A person who has lost a hand below the elbow often gets a hook or a single-grip gripper. Our clinics want a myoelectric prosthetic hand: a right hand of adult size, with its socket, that the wearer commands with two forearm muscles. It must shut to a fist, pinch with thumb and two fingers, and point. A grip must stay shut when no current flows, so that a carried cup does not fall or drain the battery.

It is worn all day against skin that sweats, indoors and outdoors in dry weather. It stays on the arm without straps. The hand must turn about the forearm's axis and stay where it is set. While the charger is plugged in, nothing may move. This is a premium product; fit and function come before cost.

The limb's cast is supplied. The limb ends 108 mm short of the wrist line, and the muscle signals are best about 139 mm behind that line, on the front and the back of the forearm. The charger is a 15 V double-insulated medical adapter.

| Target | Value |
|---|---|
| Yearly volume | 300 |
| Wrist line to middle fingertip | at most 200 mm |
| Palm width, without thumb | at most 90 mm |
| Finger width | at most 15 mm |
| Mass of all that is worn | at most 800 g |
| Push of each fingertip, open to shut | at least 10 N |
| Load held on the longest finger / on the thumb's pad | 20 N / 21 N |
| Object held in the fist | 1.5 kg |
| Full travel, fingers / thumb | at most 1.5 s / 2 s |
| Turn of the hand, each way | at least 80° |
| Supply | 7.4 V, rechargeable |
| Use on one charge | 12 h |
| Full charge | at most 8 h |

**Design reasoning**

**What the loads ask**

The hardest case for a finger is 20 N on the longest one, nearly straight. The middle joint is coupled to the knuckle, so the load works on both: about 79 mm of lever at the knuckle plus 0.92 × 42 mm through the coupling. That is 20 N × 0.118 m = 2.35 N m. The thumb's pad lies 57 mm from its bend axis and 66 mm from its swing axis, so 21 N asks 1.2 and 1.4 N m.

Holding without current rules out any drive that can be pushed back. It also allows small motors, since they work hard only while a grip tightens.

**Where six motors fit**

Each finger gets its own motor, and the thumb gets two. A motor inside the finger loses: a 12 mm gearmotor in a 15 mm finger leaves 1.5 mm a side for structure, and its 34 mm body does not fit between joints 30 mm apart. In the palm, four motors at the 19.2 mm finger pitch take 69.6 mm.

A motor in line with its screw loses too. Even with all the spare length of the brief spent, it would start 22 mm from the wrist and cut into the main board's place, which runs from 5 to 30.5 mm. So each motor lies under its screw and drives it through a spur pair of 19 and 23 teeth.

Two lengths of base segment (30 and 38 mm) and two of end segment (40 and 50 mm) combine into four different fingers.

**Pushing the knuckle**

A worm and wheel at the knuckle, as large as the thumb's, would stand 18.2 mm above the pivot. A crank inside a 12.6 mm dome does the same work, pushed by a nut on an M4 screw.

At its 1.43 A limit the motor gives 5 mN m. Through 16:1 and 23/19 at 76% that is 74 mN m at the screw. At 31% efficiency and 0.7 mm lead the rod pushes with 205 N. The crank's lever is 6.9 mm when open and 7.2 mm when shut, so the knuckle gets 1.4 N m and the longest fingertip 12 N when open.

The 3.6° lead angle locks if friction exceeds 0.06. The 20 N load puts 2.35 N m / 6.9 mm = 340 N on the screw, 48 MPa in its 3 mm neck. A thrust bearing on each side of a 2.5 mm web takes it; each is rated 900 N static.

**Curling the fingertip**

The 8 mm inside the base segment has no room for another motor. A crossed link from the knuckle base turns the middle joint from 14° to 100°. It pulls with 20 N × 42 mm / 2.8 mm = 300 N. Across its 2.4 × 1.5 mm section that is 83 MPa, plus 125 MPa from its 0.6 mm kink, which spring steel bears. A forked steel tang plate spreads this pull into the nylon end segment.

**A thumb with two axes**

A finger-type drive takes 61 mm from its gears to the middle knuckle. The thumb measures 67 mm from bend axis to tip, but its last 30 mm bend toward the fingers, where a straight drive cannot follow. A worm drive, motor included, is 51 mm long, so one lies across the heel of the palm and one inside the thumb. Both wheels are pinned to one platform.

With 2.1 mN m, 83:1 at 75% and 32:1 at 35%, each axis gets 1.46 N m. That is 22 N at the pad from the swing drive and 26 N from the bend drive.

At that limit the platform's 2.5 mm swing arm bends with an estimated 1.8 N m. Through a dowel hole about 8 mm of width is left: 1.8 N m / 8.4 mm³ = 215 MPa. Aluminium 7075 endures about 160 MPa over a long life, so the platform is 420 steel, quenched and tempered, with a yield of 600 MPa.

A silicone bellows covers the moving root.

**Turning the hand**

A powered wrist would need its own command from two muscles that already open, shut and choose grips. So the wrist holds by friction. A disc spring, pressed from 1.85 to 1.15 mm, loads two rubbing faces with 660 N; at a friction of 0.18 and a summed radius of 19 mm that gives 2.3 N m. The 1.5 kg object, 40 mm off the axis, asks 0.6 N m. A ball clicks every 15°, and a pin stops the turn at 90° each way.

**Socket, battery and skin**

The 108 mm between limb and wrist takes the battery and a round board. The pack, 52 × 21 × 35 mm, has a 41 mm diagonal and goes in through the 46.2 mm wrist opening. An inner socket holds limb, pack and two bought electrodes in rubber seals; an outer one carries the hand. Both reach over the elbow, which replaces straps.

**How 300 a year are made**

Moulds for the nylon shells, sockets and end segments would not pay at this volume. They are sintered from PA12 powder, which also allows closed curves and inside bosses. Bush seats are left small and reamed. Loaded frames are milled from 7075, pins and screws turned from stainless steel, and links cut by laser and reamed. Only pads, seals and sleeve need moulds.

**Bought parts and wiring**

Gearmotors with encoders, thrust bearings, pack, electrodes, button, charging socket and fasteners are bought. Six stalled motors draw 4 × 1.43 + 2 × 0.6 = 6.9 A; the pack gives 8 A.

Each motor has a six-wire lead to the main board under the back shell. The thumb's leads have slack loops. Four wires cross the wrist through a grommet in its hollow journal. The button works a transistor that cuts all drives, and a plugged-in adapter does the same.

**Order of building**

Fingers, finger drives and thumb are built on the bench. The motor plate goes onto the chassis, and each finger is drawn in by turning its screw. Wrist plate, then thumb with palm cover, then main board follow. The wrist's friction is set before the back shell closes.

For service, the back shell comes off after three screws are undone and two snap hooks let go, and three radial screws and the wrist loom's plug free the hand from the socket.

**Check against the brief**

- Length: met, 181 mm. Palm: met, 77.5 mm. Fingers: met, 13.4 mm.
- Mass: 720 g by estimate; to be weighed.
- Fingertip push: 12 N at the worst place, by calculation; to be tested.
- Held loads: screws, bearings and links have margin by calculation. The platform has it against yield; fatigue at its pressed dowel holes must still be worked out. The nylon end segments and thumb body are to be proof-loaded.
- 1.5 kg: four fingertips at 12 N and a friction of 0.5 hold 24 N against 15 N, and the wrist has almost four times what this object asks. To be tested.
- Travel: fingers 13.1 mm at 12 mm/s = 1.1 s, thumb 70° at 45°/s = 1.6 s. At 6 V these grow to 1.3 and 1.9 s, before drag; to be tested on a low battery.
- Grips: fist and pointing lie within the fingers' 90°. The pinch needs 67° of 70° swing and 30° of 45° bend. Met.
- Wrist: turn met, 90° each way. It holds 2.26 N m by calculation. 21 N from outside, square to the thumb when it is swung 26° and its pad lies 88 mm off the wrist's axis, asks 1.85 N m; with only 520 N on the disc spring the wrist would hold 1.78 N m and might slip there. Once the faces have worn by 0.2 mm, the spring still gives 580 N and the wrist holds 1.98 N m, only 7% above the need and on an assumed friction, so the nut must take up the wear; to be tested.
- Supply: met, two cells at 7.4 V.
- 12 h: the pack holds 14.8 Wh and the electronics take 4.9 Wh. The other 10 Wh give about 600 grips at 60 J (2.7 A, 7.4 V, 3 s). To be tested.
- Charge: 2 Ah at 0.5 A is 4 h plus the taper; to be timed.
- Still while charging: met, by the interlock.
- Hold without current: screws by their lead; the worms, at 4.3°, also count on drag at their end faces. To be tested with fresh grease.
- Hold on the arm without straps: to be tested on the wearer.
- Muscle signals: place met, one electrode on the front and one on the back of the forearm, 139 mm behind the wrist line.
- Sweat: the electrodes' windows are sealed; both boards need varnish, which the model does not have yet. Paint and seals that are safe on skin (ISO 10993) must still be chosen. To be tested in wear.
- Cost: not costed.

One weak spot I do not accept. A shut hand cannot be opened without current, so the button stops the drives but does not release a grip, and it can trap the wearer on a rail or hold someone else's fingers. Before a wearer gets this hand, fingers and thumb need a mechanical release that the other hand can work under load and that no knock sets off. Its place among the packed drives is still to be found, and its weight must fit the 80 g that are left. Until then this need is missed: the model does not have the release yet.

I accept one weak spot: the middle joints have no sensor, and grip force is read only from motor current. Three others stay open. A knocked finger does not fold away; the clinics must say what knocks it has to survive. The fingers have no seals against water or grit; for use outdoors they need seals, or a cleaning interval that the clinics agree to. With full swing and full bend together, the sleeve must find an estimated 12 mm by stretching; its life is to be tested, and if it tears early, its folds must become deeper.

design.py (build123d, millimetres) builds the pieces and their assembly, and ends with product, the parts list, where each made piece names the folder of its shop programs. Its other words: bodies: what moves as one, the first standing still; joins: how the copies of a body hold; joints: a tree, each at 0 in the pose drawn; stops: copies that meet at the end of a range; loops: pins that close a linkage; couples: gears, screws, belts and cables; followers: pushed along until they touch; springs: their two ends; order: each copy with the way it comes from, and how far; show: about six seconds of the product at work; stands: false if it is held, hung or bolted down; mounted: what a wall, door or bench holds; slings: cloth or cord fast to two bodies; bends: pressed aside as the other moves; yearly: how many are made in a year; spec: the ratings, loads, sizes and flows of such a product; drives: what moves each axis; tools: tool points with their payload; harnesses: wires and cables with their ends, holds and runs, cut to length; tolerances: datums, sizes and fits that matter, by piece. Part 1 of 3:

FILE: design.py
"""Myoelectric right hand with six drives, on a below-elbow socket.

The hand's own frame: X from the wrist seam to the fingertips, Y toward the thumb, Z out of the back of the hand.
Finger: gearmotor, spur pair, lead screw, nut, push rod, drive link, crank in the dome; a crossed link curls the end segment.
Thumb: two like worm drives on one platform. Screws and worms lock themselves, so a grip holds without current.
"""
import math
from bisect import bisect
from functools import cache
from itertools import accumulate

from build123d import *


HAND = Location(Plane((0, 0, 43), x_dir=(0, -1, 0), z_dir=(-1, 0, 0)))  # worn: thumb up, fingers forward

# ------------------------------------------------------------------ skeleton
PITCH = 19.2
BASE_LENGTH = {"short": 30, "long": 38}  # knuckle to middle joint
END_LENGTH = {"short": 40, "long": 50}  # middle joint to fingertip
KNUCKLE = {"index": (93, 1.5 * PITCH, 3.5), "middle": (95, 0.5 * PITCH, 7.5), "ring": (94, -0.5 * PITCH, 8.5), "little": (90, -1.5 * PITCH, 6.5)}
BASE_SIZE = {"index": "short", "middle": "long", "ring": "long", "little": "short"}
END_SIZE = {"index": "long", "middle": "long", "ring": "short", "little": "short"}
FINGERS = list(KNUCKLE)
REST_BEND = 14  # of the middle joints, hand open
KNUCKLE_RANGE, SWING_RANGE, BEND_RANGE, WRIST_RANGE = 90, 70, 45, 90
SWING_X, SWING_Y, SWING_Z = 25, 16, -14.4  # middle of the swing wheel, whose axis runs along X
THUMB_Y, THUMB_Z, SWING_REST = 14, -12, 17.5  # where the thumb's plane starts, and its angle out of the palm's
BEND_X, BEND_REACH = 36.2, 17.1  # the bend axis in the thumb's plane
BEND_REST = 68  # of the thumb, from X
WRIST_D = 52

THUMB = Pos(0, THUMB_Y, THUMB_Z) * Rot(-SWING_REST, 0, 0)
SWING_DRIVE = Location(Plane((SWING_X, SWING_Y, SWING_Z), x_dir=(0, -1, 0), z_dir=(-1, 0, 0)))
BEND_IN_THUMB = Pos(BEND_X, BEND_REACH, 0) * Rot(0, 0, BEND_REST)
BEND_DRIVE = THUMB * BEND_IN_THUMB
WORM_DRIVES = {"swing": SWING_DRIVE, "bend": BEND_DRIVE}

# ------------------------------------------------------------------ skin
# Rows: x, y from, y to, z from, z to, fullness above and below (2 is an ellipse).
# The palm's go on with: share of the knuckles' arch, share of their arc, depth of the valleys between them.
PALM = [
    (0, -26, 26, -26, 26, 2, 2, 0, 0, 0),
    (8, -28.5, 31.5, -25, 26, 2.15, 2.1, 0, 0, 0),
    (18, -33.5, 35.5, -21, 26.5, 2.6, 2.3, 0.1, 0, 0),
    (32, -38, 38.5, -15, 27.5, 3.8, 2.8, 0.4, 0, 0),
    (46, -38.5, 39, -9.5, 28, 3.8, 3.4, 0.7, 0.2, 0),
    (60, -38.5, 38.5, -6, 27.5, 3.6, 3.9, 0.9, 0.6, 0),
    (72, -38, 38, -4.5, 26.5, 4, 4.4, 1, 0.9, 0.3),
    (81, -38, 38, -3.2, 25, 5, 4.6, 1, 1, 1.3),
    (88, -37.5, 37.5, -2, 24, 6.4, 4.4, 1, 1, 2.8),
    (93, -37.5, 37.5, 0, 22.5, 6.8, 4, 1, 1, 3.6),
    (97, -37, 37, 1, 20, 6.8, 4, 1, 1, 3.2),
    (101, -36, 36, 1, 17, 5, 4, 1, 0.9, 1.8),
    (110, -33, 33, -2, 12, 4, 4, 1, 0, 0),
]
SHELL_WALL = 1.6
PARTING = Plane.XY.rotated((0, -4, 0))  # seam between back shell and palm cover
SEAM_LIPS, LIP_H, LIP_T, LIP_PLAY = [(17, 32), (43, 72)], 1.6, 1, 0.15  # the cover's lips stand inside the back shell
# The room in which the fingers turn, and the same behind its wall: x and z from the line of the knuckles.
FINGER_ROOM = [(-7.2, -25), (-7.2, -2), (-5, 5.6), (2, 6.3), (4.8, 7.8), (4.8, 25), (40, 25), (40, -25)]
FINGER_WALL = [(-8.8, -25), (-8.8, -1.7), (-6.2, 7.1), (-3, 7.4), (-3, 25), (40, 25), (40, -25)]
DOME_GAP, SCALLOP_BEVEL = 0.5, 2.5
# The socket's rows go on with: lean of the top toward the hand, stretch of the upper half, pinch of the cuff.
SOCKET_BRIM = [
    (-222, -42, 34, -30, 58.5, 3.1, 2.2, 16, 2.6, 0.17),
    (-203, -42, 34, -29.5, 58.5, 3, 2.2, 22, 1.95, 0.165),
    (-187, -42, 34, -29, 58, 2.7, 2.2, 18, 1.46, 0.16),
    (-172, -42, 34, -28.5, 57.5, 2.4, 2.2, 11, 1.13, 0.14),
]
SOCKET = SOCKET_BRIM + [
    (-155, -42.5, 36, -33, 55.5, 2.4, 2.2, 6, 1.02, 0.06),
    (-135, -43, 38, -38, 51, 2.3, 2, 2, 1, 0.01),
    (-110, -42, 41, -38, 44, 2.1, 1.7, 0, 1, 0),
    (-78, -38, 35.5, -37.5, 35, 2.1, 1.75, 0, 1, 0),
    (-46, -33, 30.5, -36, 29, 2.1, 2.2, 0, 1, 0),
    (-19, -27.5, 27.5, -29, 26.5, 2, 2.1, 0, 1, 0),
    (-2.5, -26, 26, -26, 26, 2, 2, 0, 1, 0),
]
SOCKET_STEPS = 3  # sections from one row to the next
SOCKET_WALL = 2.2
# Trim lines, x and y: the liner stands out of the socket as a cuff
SOCKET_TRIM = [(-146, 54), (-161, 41), (-180, 35), (-197, 28), (-203, 10), (-200, -14), (-188, -50)]
LINER_TRIM = [(-140, 50), (-165, 47.5), (-194, 45), (-207, 25), (-205, -10), (-192, -50)]
LINER_CUP = [
    (-157, -38.5, 30.5, -23, 48.5, 2.3, 2.2, 6, 1, 0.12),
    (-142, -37.5, 29, -18.5, 42.5, 2.4, 2.3, 2, 1, 0.07),
    (-126, -35.5, 27, -16.5, 38, 2.3, 2.3, 0, 1, 0.03),
    (-113, -28, 20, -11, 31, 2, 2, 0, 1, 0),
    (-106, -14, 9, -2, 18, 2, 2, 0, 1, 0),
]
LINER_WALL, LINER_GAP = 1.6, 0.3  # the gap at the brim is filled with adhesive sealant
BUTTON_SEAT, BUTTON_D = Plane((-110, 38.5, 6), x_dir=(1, -0.1, 0), z_dir=(0.1, 1, -0.1)), 16
# Rings of the thumb in its own plane: middle, lean toward the fingers, roll toward the palm, half sizes, fullness.
THUMB_ROOT = [
    (28, 5.2, 1, 0, 53.5, 21, 19.5, 2.6),
    (27.5, 10, -1, 1, 44, 20.5, 18.5, 2.5),
    (27, 16.5, -1.7, 4, 31, 19.5, 16.2, 2.5),
    (27, 23, -1, 9, 18, 18.5, 13.8, 2.8),
    (26.85, 28.5, -0.4, 15, 8, 15.85, 12.5, 2.4),
    (28, 34.5, 0, 22, 0, 13, 11.8, 2.1),
]
THUMB_SHAFT = [
    (31.5, 42, 0, 22, 0, 11.3, 11, 2),
    (35.5, 52, 0, 24, 0, 10.3, 10.2, 2),
    (39.5, 61, 0, 32, 0, 9.8, 9.6, 2),
    (45.5, 68.5, 0.2, 50, 0, 8.8, 9.3, 2.1),
    (53.5, 72.5, 0.4, 68, 0, 7.6, 9.1, 2.3),
    (60.5, 74.5, 0.6, 74, 0, 6.4, 8.5, 2.4),
    (65.5, 76, 0.8, 74, 0, 4.6, 6.4, 2.2),
    (67.5, 76.6, 0.8, 74, 0, 1.8, 2.8, 2),
]
FOLDS = [(0.9, 0.3, 1), (2.25, 1.2, 1), (3.3, 1.3, 0.9), (4.15, 1.3, 0.9), (4.8, 1, 0.6)]  # place of the crest, counted in rings; its height; share of the floor's depth
FOLDS_END = 5.5
FOLD_DEPTHS = (2.9, 2.3, 1.5, 0.3, -0.3, -0.4, -0.2, -0.1, -0.1, -0.1, -0.1, 0.1, 1, 1.8, 2.2, 2.7)  # of the floors, round the thumb from its back
FOLD_WALL, SLEEVE_WALL, SLEEVE_PLAY = 0.6, 1.2, 0.1  # the wall is thin and loose up to the crease, thick and close on the tip
CREASE, CREASE_DEPTH = 8, 0.4  # ring at which the tip begins
THUMB_NAIL = (59, 0.6, 8, 6.3)  # middle and half sizes
# A steel frame inside the sleeve clamps its hem on the land round the palm cover's window
WINDOW_LAND, HEM_T, HEM_WALL, HEM_FRAME_T, HEM_LUG_R = 3.3, 0.5, 1.1, 1.2, 2
HEM_SCREWS = [(15.2, -5), (-14.3, -7), (11.4, 10.8), (-11.4, 10.8)]
SLEEVE_HEM = [(0, 0), (-WINDOW_LAND, 0), (-WINDOW_LAND, HEM_T), (-HEM_WALL, HEM_T)]
# The long end segment and its pad; the short ones lose their length between joint and nail.
END_BACK = [
    (1, -4.3, 4.3, -6, 4.8, 3.5, 3), (8, -5, 5, -6.5, 5.2, 3, 3), (18, -5.5, 5.5, -7, 4.9, 2.7, 3), (30, -5.6, 5.6, -7, 4.2, 2.6, 3),
    (39, -5.7, 5.7, -7, 3, 2.8, 3), (44.5, -5.3, 5.3, -6, 1.7, 3, 3), (47.5, -4, 4, -5, 0.8, 2.8, 3), (49, -1.8, 1.8, -3.6, -0.4, 2, 2),
]
END_PAD = [
    (6, -5.6, 5.6, -5, 1, 2.6, 2.6), (9.5, -6.5, 6.5, -6.4, 1.8, 2.8, 2.6), (18, -6.2, 6.2, -6, 1.6, 2.8, 2.3), (30, -6.1, 6.1, -5.6, 1.2, 2.8, 2.2),
    (39, -6.3, 6.3, -6.4, 1.4, 2.8, 2.2), (45, -5.9, 5.9, -6.2, 1.2, 2.6, 2.2), (48.5, -4.4, 4.4, -5.2, 0.4, 2.3, 2.2), (50, -2, 2, -3.7, -1, 2, 2),
]
PAD_TOP, NAIL_LENGTH, NAIL_W = -1.5, 12, 8.4
KEEL_FROM, KEEL_SHORT, KEEL_W, KEEL_H = 13, 6, 5, 1.6  # carries the pad
COVER_W, COVER_EAR = 13.4, 4.9

# ------------------------------------------------------------------ fingers, from the knuckle axis
FRAME_W, FORK_W, CHEEK_R = 10.8, 8, 3.8
DOME_REAR, DOME_FRONT, DOME_TOP, DOME_ROUND, DOME_SWEEP = -9.4, 9, 12.6, 5, 12.8
PIVOT_D, PIVOT_PLAY, HEAD_D, HEAD_H, HEAD_RECESS, WAFER_H = 3, 0.03, 5, 1.3, 2, 0.7
FORK_TOP, HORN_POCKET, WEB = 4.8, (-4.6, 6.8, 6.6), (12.5, 6.4, 2.4)  # pocket: x from, x to, top; web: before the joint from, to, underside
CRANK, CRANK_ANGLE = 9.2, 129  # its lever is 7 at both ends of the stroke
HORN, HORN_ANGLE, HEEL, HEEL_ANGLE = 4.2, 30, 4.4, -48  # the crossed link's pins: the middle joint shuts to 100 degrees
PIN_D, PIN_SEAT, EYE_D, EYE_R, LINK_T, LINK_SLOT, LINK_WAY = 2.01, 2, 2.05, 1.9, 1.5, 1.6, 3.2
HORN_R, OPEN_STOP = 2.2, (-5.5, CHEEK_R - 0.03)  # end and top of the pad on which the dome's tail lands
DRIVE_LINK, COUPLER_W, COUPLER_KINK = 8.9, 2.4, (3.5, 0.6)
TANG_T, TANG_L, TANG_R, TANG_LOW, TANG_SLOT_END, GLUE_GAP = 3.8, 17, 3.1, 0, 5.9, 0.05  # a forked steel plate leads the link's pull into each nylon end segment
BUSH_D, BUSH_L, FLANGE_D, FLANGE_T, PRESS = 4, 2.5, 5.2, 0.5, 0.03
BUSH_CLOSES = 0.02  # pressing a bush in brings its bore down by this much, to size
LUG_W, LUG_R, LUG_SLOT_END, TAIL_SLOT_END, SAW_D = 6.9, 3.3, -2.8, -3.6, 25
BLOCK_REAR, BLOCK_FRONT, BLOCK_W, GUIDE_R, FOOT_SCREW_Y = -16, -10, 11, 4.7, 3
BLOCK_X = (BLOCK_REAR + BLOCK_FRONT) / 2
TONGUE_W, TONGUE_R = 7.6, 5.1
BUSH_SPAN = {"knuckle": LUG_W, "middle": 6.7}  # between the bushes' flanges: sintered faces get more end play than milled ones
ROD_Z, ROD_D, ROD_NOSE, ROD_TAIL, ROD_SLOT = 7.5, 7, 3.5, 26, 2.6  # nose, tail and slot from the rod's pin
ROD_BORE, ROD_BORE_DEPTH, ROD_FLAT, ROD_FLAT_END = 4.6, 22, 2.9, -12.5  # the flat's end meets the key pin just past the shut finger
KEY_Z = ROD_Z - ROD_FLAT - PIN_SEAT / 2 - 0.05
NUT_D, NUT_L, NUT_SEAT, NUT_FLANGE = 5.6, 12, 12.8, 1  # the flange takes the grip, and the long press fit a push on the back of the finger
NUT_THREAD, NUT_BORE = 5, 4.2  # threaded this far from the flange, and bored clear of the screw beyond
SCREW_D, LEAD, SCREW_REACH, SCREW_END_D, SCREW_END_L = 4, 0.7, 24.5, 2.5, 3.9
SHAFT_FLAT = 1.2  # from the axis of the 3 mm shafts
UNREAMED = 0.05  # seats in sintered nylon are left this much small for the reamer
STOP_SEAT = 4
DOWELS = {"Short dowel": (PIN_D, 6), "Long dowel": (PIN_D, 8), "Thumb dowel": (PIN_D, 10), "Stop dowel": (4.02, 6)}
LEAD_IN, SHORT_THREAD, LONG_THREAD = 0.3, 4, 6

# ------------------------------------------------------------------ drives and frame
MOTOR_D, MOTOR_L, GEARHEAD_L, ENCODER_L, MOTOR_HOLES, PILOT_D, LEAD_TAB = 12, 34, 12, 3.5, 4.6, 5, 7.2
CARRIER_D, CARRIER_T, CARRIER_DEPTH = 7, 1.5, 4  # the gearhead's last planet carrier
MOTOR_RPM, FINGER_HEAD, THUMB_HEAD = 20000, 16, 83
MODULE, PINION_TEETH, GEAR_TEETH, GEAR_W, BACKLASH = 0.5, 19, 23, 3, 0.04
GEAR_CENTRES = MODULE * (PINION_TEETH + GEAR_TEETH) / 2
MOTOR_Z = ROD_Z - GEAR_CENTRES
PLATE_X, PLATE_T, MOTOR_WALL, MOTOR_WALL_W, MOTOR_WALL_DROP, GEAR_GAP = 37, 7, 2, 13.6, 4, 0.3
BEARING_WEB, BEARING_WALL, SCREW_BUSH_L, THRUST_D, THRUST_W, COLLAR_D, PAD_W = 2.5, 1.4, 2.3, 8, 3.5, 4.2, 10  # a thrust bearing on each side of the web
GEAR_X, THRUST_X, PLATE_FRONT = PLATE_X - GEAR_GAP - GEAR_W, PLATE_X + THRUST_W + BEARING_WEB, PLATE_X + PLATE_T
COLLAR_X = THRUST_X + THRUST_W
RIB_YS, RIB_W, RAIL_W, RIB_TOP, BRIDGE_TOP = (PITCH, 0, -PITCH), 2.6, 5, 12, 17
SEAT_REAR, SEAT_T, RIB_H = 74, 2.8, 10.6
HAUNCH_DROP, HAUNCH_REACH = 1, 2  # the little finger's seat is the narrowest: a haunch deepens and widens its root
RIB_LOWS = [min(KNUCKLE[a][2], KNUCKLE[b][2]) - LUG_R - SEAT_T - HAUNCH_DROP * (b == "little") for a, b in zip(FINGERS, FINGERS[1:])]
DECK_FROM, DECK_TO, DECK_EDGE, DECK_T, DECK_POCKET, RAIL_TOP = 15.8, 30.8, 25.5, 3, (-12, 6), 14.2
FOOT_FROM, FOOT_TO, FOOT_BOTTOM, FOOT_TOP, GUSSET_TO, GUSSET_BOTTOM = 3.5, 10.5, -8.5, 11, 16.4, -4.5
FOOT_HOLES = [(y, z) for y in (PITCH, -PITCH) for z in (-6, 8)]
SEAT_HOLES = [(x + BLOCK_X, y + side * FOOT_SCREW_Y, z - LUG_R - SEAT_T) for x, y, z in KNUCKLE.values() for side in (1, -1)]
HAUNCH_HOLE = SEAT_HOLES[-2]  # this screw's head lies sunk in the haunch
BOARD_FROM, BOARD_TO, BOARD_W, BOARD_Z, BOARD_T, BOARD_EAR = 5, 30.5, 43, 15.6, 1, 3
BOARD_HOLES = [(13.5, 18.9), (13.5, -18.9), (27.8, -18.9), (SWING_X, 23.3)]
COVER_SCREWS = [(77, PITCH, RIB_LOWS[0] + RIB_H), (77, -PITCH, RIB_LOWS[2] + RIB_H), (13.2, -25, GUSSET_BOTTOM + RIB_H)]  # where each meets its insert
COVER_GRIP, BOSS_D = 12, 6.4
TAB_AT, TAB_W, HOOK_Y, HOOK_W, HOOK_T, BARB = (SWING_X, 30.5), 8, 28.5, 4, 1.3, 0.8  # on the thumb's side a tab of the chassis takes the cover's screw and the shell's two hooks
WORM_MODULE, WHEEL_TEETH, WORM_PITCH_D, WORM_L, WORM_CHAMFER, WHEEL_W, WORM_BACKLASH = 0.6, 32, 8, 9, 1.5, 5, 0.08
WORM_LEAD, WORM_CENTRES = math.pi * WORM_MODULE, (WORM_PITCH_D + WORM_MODULE * WHEEL_TEETH) / 2
WHEEL_HELIX = math.degrees(math.atan(WORM_MODULE / WORM_PITCH_D))
WHEEL_HUB_D, WHEEL_HUB_L, WHEEL_PINS, SECTOR_TEETH, THROAT = 5.6, 3, 5.5, 9, 0.5
DOWEL_POSITION = 0.015  # tolerance zone of the dowel seats in wheels and platform
SECTOR_BACK = [(-3, 5), (-1.2, 7.6), (3.5, 7.6)]
WHEEL_TURN = {"swing": 90 - 3 * 360 / WHEEL_TEETH, "bend": 90 - 2 * 360 / WHEEL_TEETH}  # of each sector's middle tooth, at rest
THUMB_RANGE, HOUSINGS = {"swing": SWING_RANGE, "bend": BEND_RANGE}, {"swing": "Worm housing", "bend": "Bend housing"}
NOTCH_D, JOURNAL_TIP_D, MESH_WAY = 2.2, 2, 73  # a housing goes onto its wheel at that angle, between the dowels
CAGE_IN, CAGE_OUT, CAGE_FLOOR, CAGE_ROOF, CAGE_BACK, CAGE_EAR, EAR_T, CAGE_BEVEL = 5.05, 7.55, 9.7, 18.8, 22.1, 3.8, 2, 3
MOTOR_FACE, CAGE_SCREWS, FLANGE_SCREWS = CAGE_OUT + LINK_T, (0, 5), [(20, 4.4), (20, -4.4)]
ROOF_SCREWS, ROOF_DOWELS = [(-4.8, 4.8), (-4.8, -4.8), (3.6, 0)], [(0.5, 5), (0.5, -3.5)]
ARM_T, ARM_R, LOBE_R, NECK = 2.5, 4.2, 2.5, (7.6, 10.6)
DECK_Z = SWING_Z + CAGE_BACK
DECK_HOLES, DECK_DOWELS = ([(SWING_X - z, SWING_Y - x, RAIL_TOP) for x, z in holes] for holes in (ROOF_SCREWS, ROOF_DOWELS))
KEEPER, STAY_SCREW, STAY_T, INNER_STAY_T = (-1.4, 3.1), (4.9, 5.6), 1.6, 2.7  # in each ear: a screw whose head keeps the pivot in, and one for the thumb's stay
BODY_X, BODY_D, STRAP_W, STRAP_T, MOTOR_ROOM = MOTOR_FACE + 1.5, 21, 9, 2, MOTOR_FACE + MOTOR_L + 0.5
CLIP_X, CLIP_L, CLIP_AT, CLIP_D, CLIP_SLIT = 2, 3, (WORM_CENTRES, -10.3), 2.2, 0.7  # grips the bend motor's lead, near the bend axis

# ------------------------------------------------------------------ wrist and socket
SEAM_FROM, SEAM_TO, WRIST_SCREW_X, WRIST_SCREW_R = -2.5, -0.5, -8, 25.8
RING_D, RING_REAR, RING_HUB, RING_RECESS_D = 46, -11.5, -10.5, 32
JOURNAL_D, JOURNAL_BORE, JOURNAL_END, WRIST_PLATE_D, WRIST_PLATE_X = 16, 11.5, -19, 48, 0.5
BORE_MOUTH, GROMMET_END, GROMMET_BORE = [(JOURNAL_BORE + 3, FOOT_FROM), (JOURNAL_BORE, FOOT_FROM - 1.5)], -3, 3
WRIST_BUSH_D, WRIST_BUSH_L, WRIST_FLANGE_D = 19, 7, 25
WRIST_NUT_D, WRIST_NUT_FLATS, WRIST_NUT_L, WRIST_PITCH = 28, 24, 5, 1
DISC_D, DISC_BORE, DISC_T, DISC_FITTED, WASHER_T = 31.5, 16.3, 0.8, 1.15, 1.5
DETENT_R, DETENT_STEP, DETENT_D, DETENT_DEPTH, STOP_W, STOP_DEPTH = 15, 15, 3, 1, STOP_SEAT + 0.3, 2.5
BALL_D, BALL_X, BALL_BORE, SPRING_FLOOR, SPRING_L, SPRING_D, SPRING_WIRE = 4, -0.83, 4.1, -9.3, 6.9, 3.8, 0.65
BATTERY, BATTERY_FRONT, BAY_PLAY, CUSHION, CUSHION_GAP = (52, 21, 35), -52, 0.5, (40, 28, 1.5), 1.05
BULKHEAD_FROM, BULKHEAD_TO, BULKHEAD_W, LID_T, LID_W, LID_POST, LID_SCREW_Y = -57, -52, 30, 2, 12, 4, 16.5
LINER_SCREWS, LINER_FLANGE = [(y, z) for y in (16, -16) for z in (10, -10)], 9
SOCKET_BOARD_D, SOCKET_BOARD_T = 42, 1.6
ELECTRODE, ELECTRODE_R, CONTACT_H = (27, 18, 10), 3, 0.6
# An electrode's seal, outward from its case: collar, web, outer wall, lips; and the heights of its web, of the window's rim and of its back.
SEAL_COLLAR, SEAL_WEB, SEAL_WALL, SEAL_LIP, WEB_TOP, RIM_FROM, RIM_TO, SEAL_TOP = 1, 2.6, 3.6, 4.6, 1.6, 2, 3.6, 4.6
LAND_RAMP = 4
ELECTRODES = {  # on the skin, z outward
    "extensor": Plane((-139, -2, 37), x_dir=(1, 0, -0.27), z_dir=(0.27, 0, 1)),
    "flexor": Plane((-139, -7, -14.5), x_dir=(1, 0, 0.14), z_dir=(0.14, 0, -1)),
}
JACK_SEAT, PANEL_T = Plane((-72, -35, -2), x_dir=(1, 0.14, 0), z_dir=(0.14, -1, 0)), 3

# ------------------------------------------------------------------ electrics
VOLTS, WRIST_NETS = 7.4, ("VSYS", "GND", "FLEXOR", "EXTENSOR")
MOTOR_PLUGS = {motor: f"J{k}" for k, motor in enumerate([*FINGERS, *WORM_DRIVES], 1)}
FINGER_TAB, THUMB_TAB = 45, -90  # where the lead leaves the encoder, round the motor

ON_FLOOR, HANGING = (Align.CENTER, Align.CENTER, Align.MIN), (Align.CENTER, Align.CENTER, Align.MAX)


# ------------------------------------------------------------------ sculpted bodies
def eased(rows, steps):
    """The rows, with further ones between them on curves that never overshoot."""
    rates = [[v - u for u, v in zip(a, b)] for a, b in zip(rows, rows[1:])]
    slopes = [rates[0], *([2 * p * q / (p + q) if p * q > 0 else 0 for p, q in zip(a, b)] for a, b in zip(rates, rates[1:])), rates[-1]]
    return [
        [(1 + 2 * t) * (1 - t) ** 2 * a + t * (1 - t) ** 2 * p + t * t * (3 - 2 * t) * b + t * t * (t - 1) * q
         for a, b, p, q in zip(rows[k], rows[k + 1], slopes[k], slopes[k + 1])]
        for k in range(len(rates)) for t in (i / steps for i in range(steps))
    ] + [list(rows[-1])]


def oval(a, b, above, below, count):
    """Evenly spaced points round an oval of half sizes a and b, starting underneath."""
    fine = []
    for k in range(721):
        c, s = polar(1, k / 2 - 90)
        n = above if s > 0 else below
        r = (abs(c) ** n + abs(s) ** n) ** (-1 / n)
        fine.append((a * r * c, b * r * s))
    run = [0, *accumulate(math.dist(p, q) for p, q in zip(fine, fine[1:]))]
    points = []
    for k in range(count):
        i = bisect(run, along := run[-1] * k / count) - 1
        share = (along - run[i]) / (run[i + 1] - run[i])
        points.append(tuple(u + (v - u) * share for u, v in zip(fine[i], fine[i + 1])))
    return points


def ring(x, y0, y1, z0, z1, above, below, count=24):
    return [Vector(x, (y0 + y1) / 2 + y, (z0 + z1) / 2 + z) for y, z in oval((y1 - y0) / 2, (z1 - z0) / 2, above, below, count)]


def inset(rings, wall):
    """Rings that lie one wall further in; the first and the last stay in their planes."""
    inner = []
    for i, points in enumerate(rings):
        n = len(points)
        if i in (0, len(rings) - 1):
            ways = [(points[n // 3] - points[0]).cross(points[2 * n // 3] - points[0])] * n
        else:
            ways = [b - a for a, b in zip(rings[i - 1], rings[i + 1])]
        inner.append([p - (points[(k + 1) % n] - points[k - 1]).cross(ways[k]).normalized() * wall for k, p in enumerate(points)])
    return inner


def outline(points):
    return Wire([Edge.make_spline(points, periodic=True, parameters=list(range(len(points) + 1)))])


def even_outline(points, seam):
    """A closed spline that is the same curve whichever point it starts from."""
    p = points[seam:] + points[:seam]
    way = sum(((p[-k] - p[k]) * 3 * (math.sqrt(3) - 2) ** k for k in range(1, len(p))), Vector())
    return Wire([Edge.make_spline([*p, p[0]], tangents=[way, way], parameters=list(range(len(p) + 1)), scale=False)])


def skin(rings):
    return Solid.make_loft([outline(points) for points in rings])


def knuckle_line(y, level=True):
    """x and z of the curve through the four knuckle axes, which may level out beyond the outer fingers."""
    three, beyond = list(KNUCKLE.values())[:3], abs(y) - 1.5 * PITCH
    if level and beyond > 0:
        y = math.copysign(1.5 * PITCH + math.tanh(beyond), y)
    shares = [math.prod((y - q[1]) / (p[1] - q[1]) for q in three if q is not p) for p in three]
    return tuple(sum(s * p[i] for s, p in zip(shares, three)) for i in (0, 2))


@cache
def palm_body(wall=0.0):
    rings, (x0, z0) = [], knuckle_line(0)
    for *row, arch, arc, valley in eased(PALM, 2):
        points, middle, half = [], (row[3] + row[4]) / 2, (row[4] - row[3]) / 2
        for p in ring(*row, count=56):
            (x, back), (_, palm), up = knuckle_line(p.Y), knuckle_line(p.Y, level=False), max((p.Z - middle) / half, 0) ** 2
            dip = valley * abs(math.cos(math.pi * p.Y / PITCH)) ** 3 * up * (abs(p.Y) < 1.5 * PITCH)
            points.append(p + Vector(arc * (x - x0), 0, arch * (palm + (back - palm) * up - z0) - dip))
        rings.append(points)
    return skin(inset(rings, wall))


def along_knuckles(profile):
    """A side profile, carried across the hand on the line of the knuckles."""
    stations = [(y, *knuckle_line(y)) for y in (k * PITCH for k in (-2.5, -1.5, -0.5, 0.5, 1.5, 2.5))]
    return Solid.make_loft([Wire.make_polygon([(x + u, y, z + v) for u, v in profile]) for y, x, z in stations])


def ring_place(x, y, z, lean, roll, *_):
    return Pos(x, y, z) * Rot(-roll, 0, 0) * Rot(0, 0, -lean) * Rot(-90, 0, 0)


WINDOW = ring_place(*THUMB_ROOT[0])


def thumb_ring(row, grow=0.0, lift=0.0):
    plane, (a, b, n) = Plane(ring_place(*row)), row[-3:]
    return [plane.from_local_coords((u, v, lift)) for u, v in oval(a + grow, b + grow, n, n, len(FOLD_DEPTHS))]


@cache
def thumb_rows(steps=20):
    return eased(THUMB_ROOT + THUMB_SHAFT, steps), steps


def thumb_row(place):
    """The ring at a place between the given ones."""
    rows, steps = thumb_rows()
    return rows[round(place * steps)]


def wave(tips, aside):
    """Three points on each round tip of a wave with straight flanks, moved aside from its middle line. tips: (along, height), crests and floors in turn, between two end points."""
    circles = [(Vector(tips[0]), 0)]
    for k, (before, (along, height), after) in enumerate(zip(tips, tips[1:], tips[2:])):
        steps = [(abs(p[0] - along), min(abs(p[1] - height) + 0.1, abs(p[0] - along))) for p in (before, after)]
        radius = (-1) ** k * 0.8 * min((run**2 + rise**2) / (4 * rise) for run, rise in steps)
        circles.append((Vector(along, height - radius), radius))
    circles.append((Vector(tips[-1]), 0))
    normals = [(q - p).normalized().rotate(Axis.Z, math.degrees(math.acos((r - s) / (q - p).length))) for (p, r), (q, s) in zip(circles, circles[1:])]
    return [centre + normal * (radius + aside) for (centre, radius), a, b in zip(circles[1:], normals, normals[1:]) for normal in (a, (a + b).normalized(), b)]


@cache
def fold_rings(inside):
    """The bellows, laid on the smooth root of the thumb."""
    (rows, steps), half, lines = thumb_rows(), FOLD_WALL / 2, []
    smooth = [thumb_ring(row) for row in rows[:round(FOLDS_END * steps) + 2]]
    for points, under, depth in zip(zip(*smooth), zip(*inset(smooth, 1)), FOLD_DEPTHS):
        run = [0, *accumulate((q - p).length for p, q in zip(points, points[1:]))]
        crests = [run[round(at * steps)] for at in (*(fold[0] for fold in FOLDS), FOLDS_END)]
        tips = [tip for (_, high, share), a, b in zip(FOLDS, crests, crests[1:]) for tip in ((a, high - half), ((a + b) / 2, min(-share * depth, high - 0.9) - half))]
        line = []
        for p in wave([(0, -half), *tips[:-1], (tips[-1][0], min(tips[-1][1], -FOLD_WALL)), (crests[-1], -half)], -half if inside else half):
            k = bisect(run, p.X) - 1
            a, b = (points[i] + (points[i] - under[i]) * p.Y for i in (k, k + 1))
            line.append(a + (b - a) * ((p.X - run[k]) / (run[k + 1] - run[k])))
        lines.append(line)
    return [list(points) for points in zip(*lines)]


def shaft_places(short=0):
    return [k / 4 for k in range(round(4 * FOLDS_END), 4 * (len(THUMB_ROOT + THUMB_SHAFT) - 1 - short) + 1)]


def thumb_form(inside=False, seam=0):
    """The sleeve's outside from its window in the palm to its tip, or the room inside it."""
    if inside:
        shaft = [thumb_ring(thumb_row(at), -FOLD_WALL - (SLEEVE_WALL - FOLD_WALL) * min(max(at + 1 - CREASE, 0), 1)) for at in shaft_places(1)]
    else:
        shaft = [thumb_ring(thumb_row(at), -CREASE_DEPTH * (at == CREASE)) for at in shaft_places()]
    root = [thumb_ring(THUMB_ROOT[0], *SLEEVE_HEM[-inside]), *fold_rings(inside)]
    rims = [even_outline(points, seam) for points in root + shaft]
    joints = [*(k for k in range(len(root) + 1) if k % 3 != 2), len(root) + shaft_places().index(CREASE), len(rims) - 1]
    walls = [Shell.make_loft(rims[a:b + 1]).face() for a, b in zip(joints, joints[1:])]
    return Solid(Shell([*walls, Face(rims[0]), Face(rims[-1])]))


def window_slab(grow, low, high):
    """The outline of the thumb's root, grown, between two heights over its plane."""
    below, above = (thumb_ring(THUMB_ROOT[0], grow, lift) for lift in (low, high))
    return Solid.extrude(Face(outline(below)), above[0] - below[0])


def end_body(rows, size, wall=0.0):
    less = END_LENGTH["long"] - END_LENGTH[size]
    return skin(inset([ring(x - less * min(max((x - 9) / 30, 0), 1), *rest, count=16) for x, *rest in eased(rows, 2)], wall))


def base_body(size):
    length, y = BASE_LENGTH[size], COVER_W / 2
    rows = [(-6, -y, y, -6, 8, 4.4, 4), (8, -y, y, -6.4, 7.6, 3.4, 3.8), (length - 10, -y, y, -6.1, 6.5, 3.6, 4), (length + 6, -y, y, -6, 5.8, 4.4, 4.4)]
    return skin([ring(*row) for row in eased(rows, 2)])


def socket_rings(rows):
    rings = []
    for *row, lean, stretch, pinch in eased(rows, SOCKET_STEPS):
        points, middle, half = [], (row[1] + row[2]) / 2, (row[2] - row[1]) / 2
        for p in ring(*row, count=28):
            up = (p.Y - middle) / half
            y = p.Y + half * (stretch - 1) * max(up, 0) ** 2
            share = min(max((y + 12) / 42, 0), 1)
            points.append(Vector(p.X + lean * (y - middle) / (half * stretch), y, p.Z + (row[4] - p.Z) * pinch * share * share * (3 - 2 * share)))
        rings.append(points)
    return rings


def beyond_trim(line):
    with BuildPart() as waste:
        with BuildSketch():
            with BuildLine():
                Spline(*line)
                Polyline(line[-1], (-270, line[-1][1]), (-270, 120), (line[0][0], 120), line[0])
            make_face()
        extrude(amount=90, both=True)
    return waste.part


# ------------------------------------------------------------------ plain features
def polar(r, angle):
    return r * math.cos(math.radians(angle)), r * math.sin(math.radians(angle))


def block(x0, x1, y0, y1, z0, z1):
    return Solid.make_box(x1 - x0, y1 - y0, z1 - z0, Plane((x0, y0, z0)))


def bore(d, start, way, depth):
    return Solid.make_cylinder(d / 2, depth, Plane(start, z_dir=way))


def lead_in(d, start, way):
    return Solid.make_cone(d / 2 + LEAD_IN, d / 2 - 0.2, LEAD_IN + 0.2, Plane(start, z_dir=way))


def cross_bore(d, x, z):
    return bore(d, (x, -15, z), (0, 1, 0), 30)


def sunk_hole(d, start, way, depth):
    """Clearance hole and 90 degree seat for a countersunk screw of size d."""
    r = SUNK_HEAD[d] / 2
    return bore(CLEARANCE[d], start, way, depth).fuse(Solid.make_cone(r, d / 2, r - d / 2, Plane(start, z_dir=way)))


def two_eyes(p, r, q, s):
    """The outline round a circle of radius r at p and one of radius s at q."""
    way, spread = math.degrees(math.atan2(q[1] - p[1], q[0] - p[0])), math.degrees(math.acos((r - s) / math.dist(p, q)))
    a, b, c = (Vector(p) + Vector(polar(r, way + turn)) for turn in (spread, 180, -spread))
    d, e, f = (Vector(q) + Vector(polar(s, way + turn)) for turn in (-spread, 0, spread))
    return Face(Wire([Edge.make_three_point_arc(a, b, c), Edge.make_line(c, d), Edge.make_three_point_arc(d, e, f), Edge.make_line(f, a)]))


def area(*corners):
    """A polygon that faces up, whichever way round its corners are given."""
    turn = sum(p[0] * q[1] - q[0] * p[1] for p, q in zip(corners, corners[1:] + corners[:1]))
    return Face(Wire.make_polygon(corners if turn > 0 else corners[::-1]))


def span(x0, x1, y0, y1):
    return area((x0, y0), (x1, y0), (x1, y1), (x0, y1))


def turned(profile):
    """A body of revolution about Z from (diameter, z) corners."""
    with BuildPart() as body:
        with BuildSketch(Plane.XZ):
            add(area(*((d / 2, z) for d, z in profile)))
        revolve(axis=Axis.Z)
    return body.part


def teeth(module, count, backlash):
    """Involute teeth of 20 degrees, the first one on +x."""
    pitch = module * count / 2
    base, tip, root = pitch * math.cos(math.radians(20)), pitch + module, pitch - 1.25 * module
    roll = lambda r: math.degrees(math.tan(a := math.acos(base / r)) - a)
    half = lambda r: 90 / count - math.degrees(backlash / 2 / pitch) + roll(pitch) - roll(max(r, base))
    edges = []
    for k in range(count):
        mid = 360 * k / count
        rise, fall = ([polar(r, mid + side * half(r)) for r in (root, base, pitch, tip)] for side in (-1, 1))
        edges += [Edge.make_line(*rise[:2]), Edge.make_three_point_arc(*rise[1:]), Edge.make_line(rise[3], fall[3]),
                  Edge.make_three_point_arc(*fall[:0:-1]), Edge.make_line(fall[1], fall[0]), Edge.make_line(fall[0], polar(root, mid + 360 / count - half(root)))]
    return Face(Wire(edges))


def d_section(d, flat):
    side = math.sqrt(d * d / 4 - flat * flat)
    return Face(Wire([Edge.make_three_point_arc((flat, side), (-d / 2, 0), (flat, -side)), Edge.make_line((flat, -side), (flat, side))]))


CLEARANCE = {1.6: 1.8, 2: 2.2, 2.5: 2.7, 3: 3.4}
SUNK_HEAD = {1.6: 3, 2: 4.48, 2.5: 5.6}
CRANK_PIN, HORN_PIN, HEEL_PIN = polar(CRANK, CRANK_ANGLE), polar(HORN, HORN_ANGLE), polar(HEEL, HEEL_ANGLE + REST_BEND)
ROD_PIN, ROD_PIN_SHUT = ((x - math.sqrt(DRIVE_LINK**2 - (ROD_Z - z) ** 2), ROD_Z) for x, z in (CRANK_PIN, polar(CRANK, CRANK_ANGLE - KNUCKLE_RANGE)))
STROKE = ROD_PIN_SHUT[0] - ROD_PIN[0]
SHAFT_D, FLAT_ON_SHAFT = PIVOT_D - PIVOT_PLAY, SHAFT_FLAT - 0.02


def heel_pin(size):
    """The coupling link's pin in the end segment, from the knuckle axis."""
    x, z = polar(HEEL, HEEL_ANGLE)
    return BASE_LENGTH[size] + x, z


def coupler_length(size):
    return math.dist(HORN_PIN, heel_pin(size))


# ------------------------------------------------------------------ finger pieces
def make_knuckle_base():
    with BuildPart() as base:
        with BuildSketch(Plane.YZ.offset(BLOCK_REAR)):
            add(span(-BLOCK_W / 2, BLOCK_W / 2, -LUG_R, ROD_Z + GUIDE_R))
            fillet(vertices().group_by(Axis.Y)[-1], GUIDE_R)
        extrude(amount=BLOCK_FRONT - BLOCK_REAR)
        with BuildSketch(Plane.XZ):
            add(span(BLOCK_FRONT, 0, -LUG_R, LUG_R))
            add(area((BLOCK_FRONT, 0), (BLOCK_FRONT, OPEN_STOP[1]), OPEN_STOP, (OPEN_STOP[0] + 1.5, LUG_R)))
            add(two_eyes((0, 0), LUG_R, HORN_PIN, HORN_R))
        extrude(amount=LUG_W / 2, both=True)
        add(block(LUG_SLOT_END, 10, -LINK_SLOT / 2, LINK_SLOT / 2, -10, 10), mode=Mode.SUBTRACT)
        add(bore(ROD_D, (BLOCK_REAR, 0, ROD_Z), (1, 0, 0), BLOCK_FRONT - BLOCK_REAR), mode=Mode.SUBTRACT)
        add([cross_bore(BUSH_D, 0, 0), cross_bore(EYE_D, *HORN_PIN), cross_bore(PIN_SEAT, BLOCK_X, KEY_Z)], mode=Mode.SUBTRACT)  # the thin horn bears no press: its pin is bonded
        add([lead_in(BUSH_D, (0, side * LUG_W / 2, 0), (0, -side, 0)) for side in (1, -1)], mode=Mode.SUBTRACT)
        add([bore(2, (BLOCK_X, side * FOOT_SCREW_Y, -LUG_R), (0, 0, 1), SHORT_THREAD) for side in (1, -1)], mode=Mode.SUBTRACT)
    return base.part


def base_segment(size):
    length, (pocket_from, pocket_to, pocket_top), (web_from, web_to, web_z) = BASE_LENGTH[size], HORN_POCKET, WEB
    with BuildPart() as segment:
        with BuildSketch(Plane.XY.offset(CHEEK_R)):
            with Locations(((DOME_REAR + DOME_FRONT) / 2, 0)):
                SlotOverall(DOME_FRONT - DOME_REAR, FRAME_W)
        extrude(amount=DOME_TOP - CHEEK_R)
        fillet(edges().group_by(Axis.Z)[-1], DOME_ROUND)
        with BuildSketch(Plane.XZ):  # the dome's tail passes under the rim of the back shell
            add(span(-15, 0, CHEEK_R, 15))
            Circle(DOME_SWEEP, mode=Mode.SUBTRACT)
        extrude(amount=FRAME_W, both=True, mode=Mode.SUBTRACT)
        with BuildSketch(Plane.XZ):
            add(two_eyes((0, 0), CHEEK_R, (length, 0), CHEEK_R))
            add(span(-CHEEK_R, 0, 0, CHEEK_R))
        extrude(amount=FRAME_W / 2, both=True)
        with BuildSketch(Plane.XZ):
            add(span(0, length + 5, -5, FORK_TOP))
            add(span(-5, 0, -5, CHEEK_R))
            add(span(length - web_from, length - web_to, web_z, FORK_TOP), mode=Mode.SUBTRACT)
        extrude(amount=FORK_W / 2, both=True, mode=Mode.SUBTRACT)
        with BuildSketch():
            with Locations(((pocket_from + pocket_to) / 2, 0)):
                RectangleRounded(pocket_to - pocket_from, FORK_W, 1.6)
        extrude(amount=pocket_top, mode=Mode.SUBTRACT)
        add(bore(SAW_D, (TAIL_SLOT_END - SAW_D / 2, -LINK_SLOT / 2, CRANK_PIN[1]), (0, 1, 0), LINK_SLOT), mode=Mode.SUBTRACT)
        add([cross_bore(PIVOT_D, 0, 0), cross_bore(PIVOT_D, length, 0), cross_bore(PIN_SEAT, *CRANK_PIN)], mode=Mode.SUBTRACT)
    return segment.part


def base_cover(size):
    length, inside = BASE_LENGTH[size], FRAME_W / 2 + 0.1
    with BuildPart() as cover:
        add(base_body(size))
        with BuildSketch(Plane.XZ):
            add(two_eyes((0, 0), COVER_EAR, (length, 0), COVER_EAR))
            add(area((2, 0), (8.5, 9), (length - 4.5, 9), (length - 1.5, 0)))
            add(span(-10, length + 10, -10, -CHEEK_R), mode=Mode.SUBTRACT)
        extrude(amount=COVER_W, both=True, mode=Mode.INTERSECT)
        with BuildSketch(Plane.XZ):
            add(span(-10, length, -10, CHEEK_R))
            add(two_eyes((length, 0), CHEEK_R + 0.1, (length, -8), CHEEK_R + 0.1))
            add(span(-10, DOME_FRONT - FRAME_W / 2, 0, 10))
        extrude(amount=inside, both=True, mode=Mode.SUBTRACT)
        add(bore(2 * inside - 0.05, (DOME_FRONT - FRAME_W / 2, 0, 0), (0, 0, 1), 12), mode=Mode.SUBTRACT)
        with BuildSketch(Plane.XZ):  # room for the end segment's knuckle
            add(two_eyes((length, 0), TONGUE_R + 0.4, (length + 5, 0), TONGUE_R + 0.4))
            add(span(length - 3.6, length + 5, 0, 10))
        extrude(amount=FORK_W / 2 + 0.2, both=True, mode=Mode.SUBTRACT)
        add(block(0, length / 2, -LINK_WAY / 2, LINK_WAY / 2, 0, FORK_TOP), mode=Mode.SUBTRACT)
        add([cross_bore(HEAD_D + 1, x, 0) for x in (0, length)], mode=Mode.SUBTRACT)
    return cover.part


def base_pad(size):
    """The grip face under a base segment"""
    length = BASE_LENGTH[size]
    with BuildPart() as pad:
        add(base_body(size))
        with BuildSketch(Plane.XZ):
            add(area((4, -CHEEK_R), (length - 8.5, -CHEEK_R), (length - 12.5, -8), (6, -8)))
        extrude(amount=COVER_W, both=True, mode=Mode.INTERSECT)
        add(block(7.5, length - 10, -FORK_W / 2, FORK_W / 2, -CHEEK_R, 1.2 - CHEEK_R))
        add(block(0, length, -LINK_WAY / 2, LINK_WAY / 2, -CHEEK_R - 0.8, 0), mode=Mode.SUBTRACT)
    return pad.part


def keel(size):
    return Solid.extrude(Pos(0, 0, PAD_TOP) * two_eyes((KEEL_FROM + KEEL_W / 2, 0), KEEL_W / 2, (END_LENGTH[size] - KEEL_SHORT - KEEL_W / 2, 0), KEEL_W / 2), (0, 0, -KEEL_H))


def folded_base():
    """Side view of the room that the base segment takes from the end segment when the finger is shut."""
    return two_eyes((0, 0), COVER_EAR + 0.5, polar(20, -63), COVER_EAR + 0.5)


def end_segment(size):
    with BuildPart() as nail:
        with BuildSketch():
            with Locations((END_LENGTH[size] - 2.2 - NAIL_LENGTH / 2, 0)):
                RectangleRounded(NAIL_LENGTH, NAIL_W, 3.8)
        extrude(amount=8, both=True)
        add(Pos(0, 0, -0.25) * end_body(END_BACK, size), mode=Mode.SUBTRACT)
    with BuildPart() as segment:
        add(end_body(END_BACK, size))
        split(bisect_by=Plane.XY.offset(PAD_TOP))
        add(nail.solids().sort_by(Axis.Z)[-1], mode=Mode.SUBTRACT)
        with BuildSketch(Plane.XZ.offset(TONGUE_W / 2), Plane.XZ.offset(-TONGUE_W / 2 - 5)):
            add(folded_base())
        extrude(amount=5, mode=Mode.SUBTRACT)
        with BuildSketch(Plane.XZ):
            add(two_eyes((0, 0), TONGUE_R, HEEL_PIN, 2.6))
        extrude(amount=TONGUE_W / 2, both=True)
        add(keel(size))
        with BuildSketch(Plane.XZ):  # pocket for the tang plate, which goes in to its floor
            add([span(-8, TANG_SLOT_END + 0.8, -8, TANG_R + 2 * GLUE_GAP), span(0, TANG_L, TANG_LOW - 2 * GLUE_GAP, TANG_R + 2 * GLUE_GAP)])
        extrude(amount=TANG_T / 2 + GLUE_GAP, both=True, mode=Mode.SUBTRACT)
        add([cross_bore(BUSH_D - UNREAMED, 0, 0), cross_bore(PIN_SEAT - UNREAMED, *HEEL_PIN)], mode=Mode.SUBTRACT)
        add([bore(FLANGE_D + 0.4, (0, side * BUSH_SPAN["middle"] / 2, 0), (0, side, 0), 2) for side in (1, -1)], mode=Mode.SUBTRACT)  # the bushes' flanges stop on these faces
    return segment.part


def finger_pad(size):
    with BuildPart() as pad:
        add(end_body(END_PAD, size))
        split(bisect_by=Plane.XY.offset(PAD_TOP), keep=Keep.BOTTOM)
        with BuildSketch(Plane.XZ):
            add(folded_base())
        extrude(amount=COVER_W, both=True, mode=Mode.SUBTRACT)
        add(keel(size), mode=Mode.SUBTRACT)
    return pad.part


def coupling_link(size):
    length, (along, aside) = coupler_length(size), COUPLER_KINK
    spine = [(0, 0), (along, aside), (length - along, -aside), (length, 0)]
    with BuildPart() as link:
        with BuildSketch():
            add(area(*[(x, y - COUPLER_W / 2) for x, y in spine], *[(x, y + COUPLER_W / 2) for x, y in spine[::-1]]))
            with Locations(spine[0], spine[-1]):
                Circle(EYE_R)
                Circle(EYE_D / 2, mode=Mode.SUBTRACT)
        extrude(amount=LINK_T)
    return link.part


def make_long_base_segment():
    return base_segment("long")


def make_short_base_segment():
    return base_segment("short")


def make_long_base_cover():
    return base_cover("long")


def make_short_base_cover():
    return base_cover("short")


def make_long_base_pad():
    return base_pad("long")


def make_short_base_pad():
    return base_pad("short")


def make_long_end_segment():
    return end_segment("long")


def make_short_end_segment():
    return end_segment("short")


def make_long_finger_pad():
    return finger_pad("long")


def make_short_finger_pad():
    return finger_pad("short")


def make_long_coupling_link():
    return coupling_link("long")


def make_short_coupling_link():
    return coupling_link("short")


def make_drive_link():
    with BuildPart() as link:
        with BuildSketch():
            add(two_eyes((0, 0), EYE_R, (DRIVE_LINK, 0), EYE_R))
            with Locations((0, 0), (DRIVE_LINK, 0)):
                Circle(EYE_D / 2, mode=Mode.SUBTRACT)
        extrude(amount=LINK_T)
    return link.part


def make_tang_plate():
    """The bushes slide into it and line it up, so pressing them puts no load on its fork."""
    with BuildPart() as plate:
        with BuildSketch():
            add([two_eyes((0, 0), TANG_R, HEEL_PIN, EYE_R + 0.2), span(0, TANG_L, TANG_LOW, TANG_R), span(0, HEEL_PIN[0] + EYE_R + 0.2, HEEL_PIN[1], TANG_R)])
            chamfer(vertices().group_by(Axis.X)[-1], 0.5)
            fillet(vertices().sort_by_distance((TANG_SLOT_END, TANG_LOW))[0], 1.3)
            Circle((BUSH_D + PRESS + GLUE_GAP) / 2, mode=Mode.SUBTRACT)
            with Locations(HEEL_PIN):
                Circle(PIN_SEAT / 2, mode=Mode.SUBTRACT)
        extrude(amount=TANG_T / 2, both=True)
        add(block(-5, TANG_SLOT_END, -8, 8, -LINK_SLOT / 2, LINK_SLOT / 2), mode=Mode.SUBTRACT)
    return plate.part


def flanged_bush(size):
    with BuildPart() as bush:
        Cylinder((BUSH_D + PRESS) / 2, BUSH_L, align=HANGING)
        chamfer(edges().sort_by(Axis.Z)[0], 0.2)
        Cylinder(FLANGE_D / 2, FLANGE_T, align=ON_FLOOR)
        Hole((size + BUSH_CLOSES) / 2)
    return bush.part


def make_bush():
    return flanged_bush(PIVOT_D)


def make_tip_bush():
    return flanged_bush(JOURNAL_TIP_D)


def make_screw_bush():
    with BuildPart() as bush:
        Cylinder((BUSH_D + PRESS) / 2, SCREW_BUSH_L, align=HANGING)
        chamfer(edges().sort_by(Axis.Z)[0], 0.2)
        Hole((PIVOT_D + BUSH_CLOSES) / 2)
    return bush.part

def make_pivot_pin():
    with BuildPart() as pin:
        Cylinder(SHAFT_D / 2, FRAME_W, align=HANGING)
        chamfer(edges().sort_by(Axis.Z)[0], 0.2)
        Cylinder(HEAD_D / 2, HEAD_H, align=ON_FLOOR)
        chamfer(edges().sort_by(Axis.Z)[-1], 0.6)
        add(bore(2, (0, 0, -FRAME_W), (0, 0, 1), LONG_THREAD), mode=Mode.SUBTRACT)
        add(turned([(0, HEAD_H - HEAD_RECESS / 2), (HEAD_RECESS, HEAD_H), (0, HEAD_H)]), mode=Mode.SUBTRACT)
    return pin.part


def make_push_rod():
    """Along Z, from its pin."""
    with BuildPart() as rod:
        add(bore(ROD_D - 0.05, (0, 0, -ROD_TAIL), (0, 0, 1), ROD_TAIL + ROD_NOSE))
        chamfer(edges().sort_by(Axis.Z)[-1], 0.4)
        add([bore(ROD_BORE, (0, 0, -ROD_TAIL), (0, 0, 1), ROD_BORE_DEPTH), bore(NUT_D, (0, 0, -ROD_TAIL), (0, 0, 1), NUT_SEAT)], mode=Mode.SUBTRACT)
        add(block(ROD_FLAT, 5, -5, 5, ROD_FLAT_END, 5), mode=Mode.SUBTRACT)
        add(block(-5, 5, -LINK_SLOT / 2, LINK_SLOT / 2, -ROD_SLOT, 5), mode=Mode.SUBTRACT)
        add(cross_bore(PIN_SEAT, 0, 0), mode=Mode.SUBTRACT)
    return rod.part


def make_drive_nut():
    with BuildPart() as nut:
        Cylinder((NUT_D + PRESS) / 2, NUT_L, align=ON_FLOOR)
        chamfer(edges().sort_by(Axis.Z)[-1], 0.3)
        Cylinder(ROD_D / 2 - 0.1, NUT_FLANGE, align=HANGING)
        chamfer(edges().sort_by(Axis.Z)[0], LEAD_IN)
        Hole(SCREW_D / 2)
        add(bore(NUT_BORE, (0, 0, NUT_THREAD), (0, 0, 1), NUT_L), mode=Mode.SUBTRACT)
    return nut.part


SCREW_SHOULDER = GEAR_X + 1.4 - COLLAR_X  # from the collar, like the rest of the lead screw
SCREW_FLAT_END = PLATE_X + 0.3 - COLLAR_X
SCREW_FRONT = [(COLLAR_D, 0), (COLLAR_D, 0.8), (3, 0.8), (3, 2), (SCREW_D, 2), (SCREW_D, SCREW_REACH - 0.5), (SCREW_D - 1, SCREW_REACH)]
SCREW_REAR = [(SCREW_END_D - 0.6, SCREW_SHOULDER - SCREW_END_L), (SCREW_END_D, SCREW_SHOULDER - SCREW_END_L + 0.3), (SCREW_END_D, SCREW_SHOULDER),
              (SHAFT_D, SCREW_SHOULDER), (SHAFT_D, 0)]


def make_lead_screw():
    with BuildPart() as screw:
        add(turned([(0, SCREW_REAR[0][1]), *SCREW_REAR, *SCREW_FRONT, (0, SCREW_REACH)]))
        add(block(FLAT_ON_SHAFT, 3, -3, 3, -20, SCREW_FLAT_END), mode=Mode.SUBTRACT)
    return screw.part


def make_pinion():
    with BuildPart() as pinion:
        extrude(teeth(MODULE, PINION_TEETH, BACKLASH), GEAR_W)
        extrude(d_section(PIVOT_D, SHAFT_FLAT), GEAR_W, mode=Mode.SUBTRACT)
    return pinion.part


def make_screw_gear():
    with BuildPart() as gear:
        extrude(teeth(MODULE, GEAR_TEETH, BACKLASH), GEAR_W)
        Cylinder(COLLAR_D / 2, GEAR_W + GEAR_GAP, align=ON_FLOOR)
        extrude(d_section(PIVOT_D, SHAFT_FLAT), GEAR_W + GEAR_GAP, mode=Mode.SUBTRACT)
    return gear.part


# ------------------------------------------------------------------ palm pieces
def make_motor_plate():
    with BuildPart() as plate:
        with BuildSketch(Plane.YZ.offset(PLATE_X)):
            add(span(-1.5 * PITCH, 1.5 * PITCH - 1, RIB_TOP, BRIDGE_TOP))
            with Locations([(y, z + ROD_Z) for _, y, z in KNUCKLE.values()]):
                Circle(THRUST_D / 2 + BEARING_WALL)
        extrude(amount=THRUST_X - PLATE_X)
        add([block(PLATE_X, PLATE_FRONT, y - PAD_W / 2, y + PAD_W / 2, RIB_TOP, BRIDGE_TOP) for y in RIB_YS])
        add([bore(MOTOR_D + 0.2, (PLATE_X, y, z + MOTOR_Z), (1, 0, 0), PLATE_T) for _, y, z in KNUCKLE.values()], mode=Mode.SUBTRACT)
        with BuildSketch(Plane.YZ.offset(PLATE_X)):
            for _, y, z in KNUCKLE.values():
                low, high = z + MOTOR_Z - MOTOR_WALL_DROP, RIB_TOP + 2.5
                with Locations((y, (low + high) / 2)):
                    RectangleRounded(MOTOR_WALL_W, high - low, 2.4)
        extrude(amount=MOTOR_WALL)
        for _, y, z in KNUCKLE.values():
            add(bore(THRUST_D, (PLATE_X, y, z + ROD_Z), (1, 0, 0), THRUST_W), mode=Mode.SUBTRACT)  # 8 H7, for an F3-8M thrust bearing
            add([bore(BUSH_D, (PLATE_X, y, z + ROD_Z), (1, 0, 0), PLATE_T), bore(PILOT_D, (PLATE_X, y, z + MOTOR_Z), (1, 0, 0), PLATE_T)], mode=Mode.SUBTRACT)
            add([sunk_hole(1.6, (PLATE_X, y + side * MOTOR_HOLES, z + MOTOR_Z), (1, 0, 0), MOTOR_WALL) for side in (1, -1)], mode=Mode.SUBTRACT)
        add([sunk_hole(2, (PLATE_X + PLATE_T / 2, y, BRIDGE_TOP), (0, 0, -1), 6) for y in RIB_YS], mode=Mode.SUBTRACT)
    return plate.part
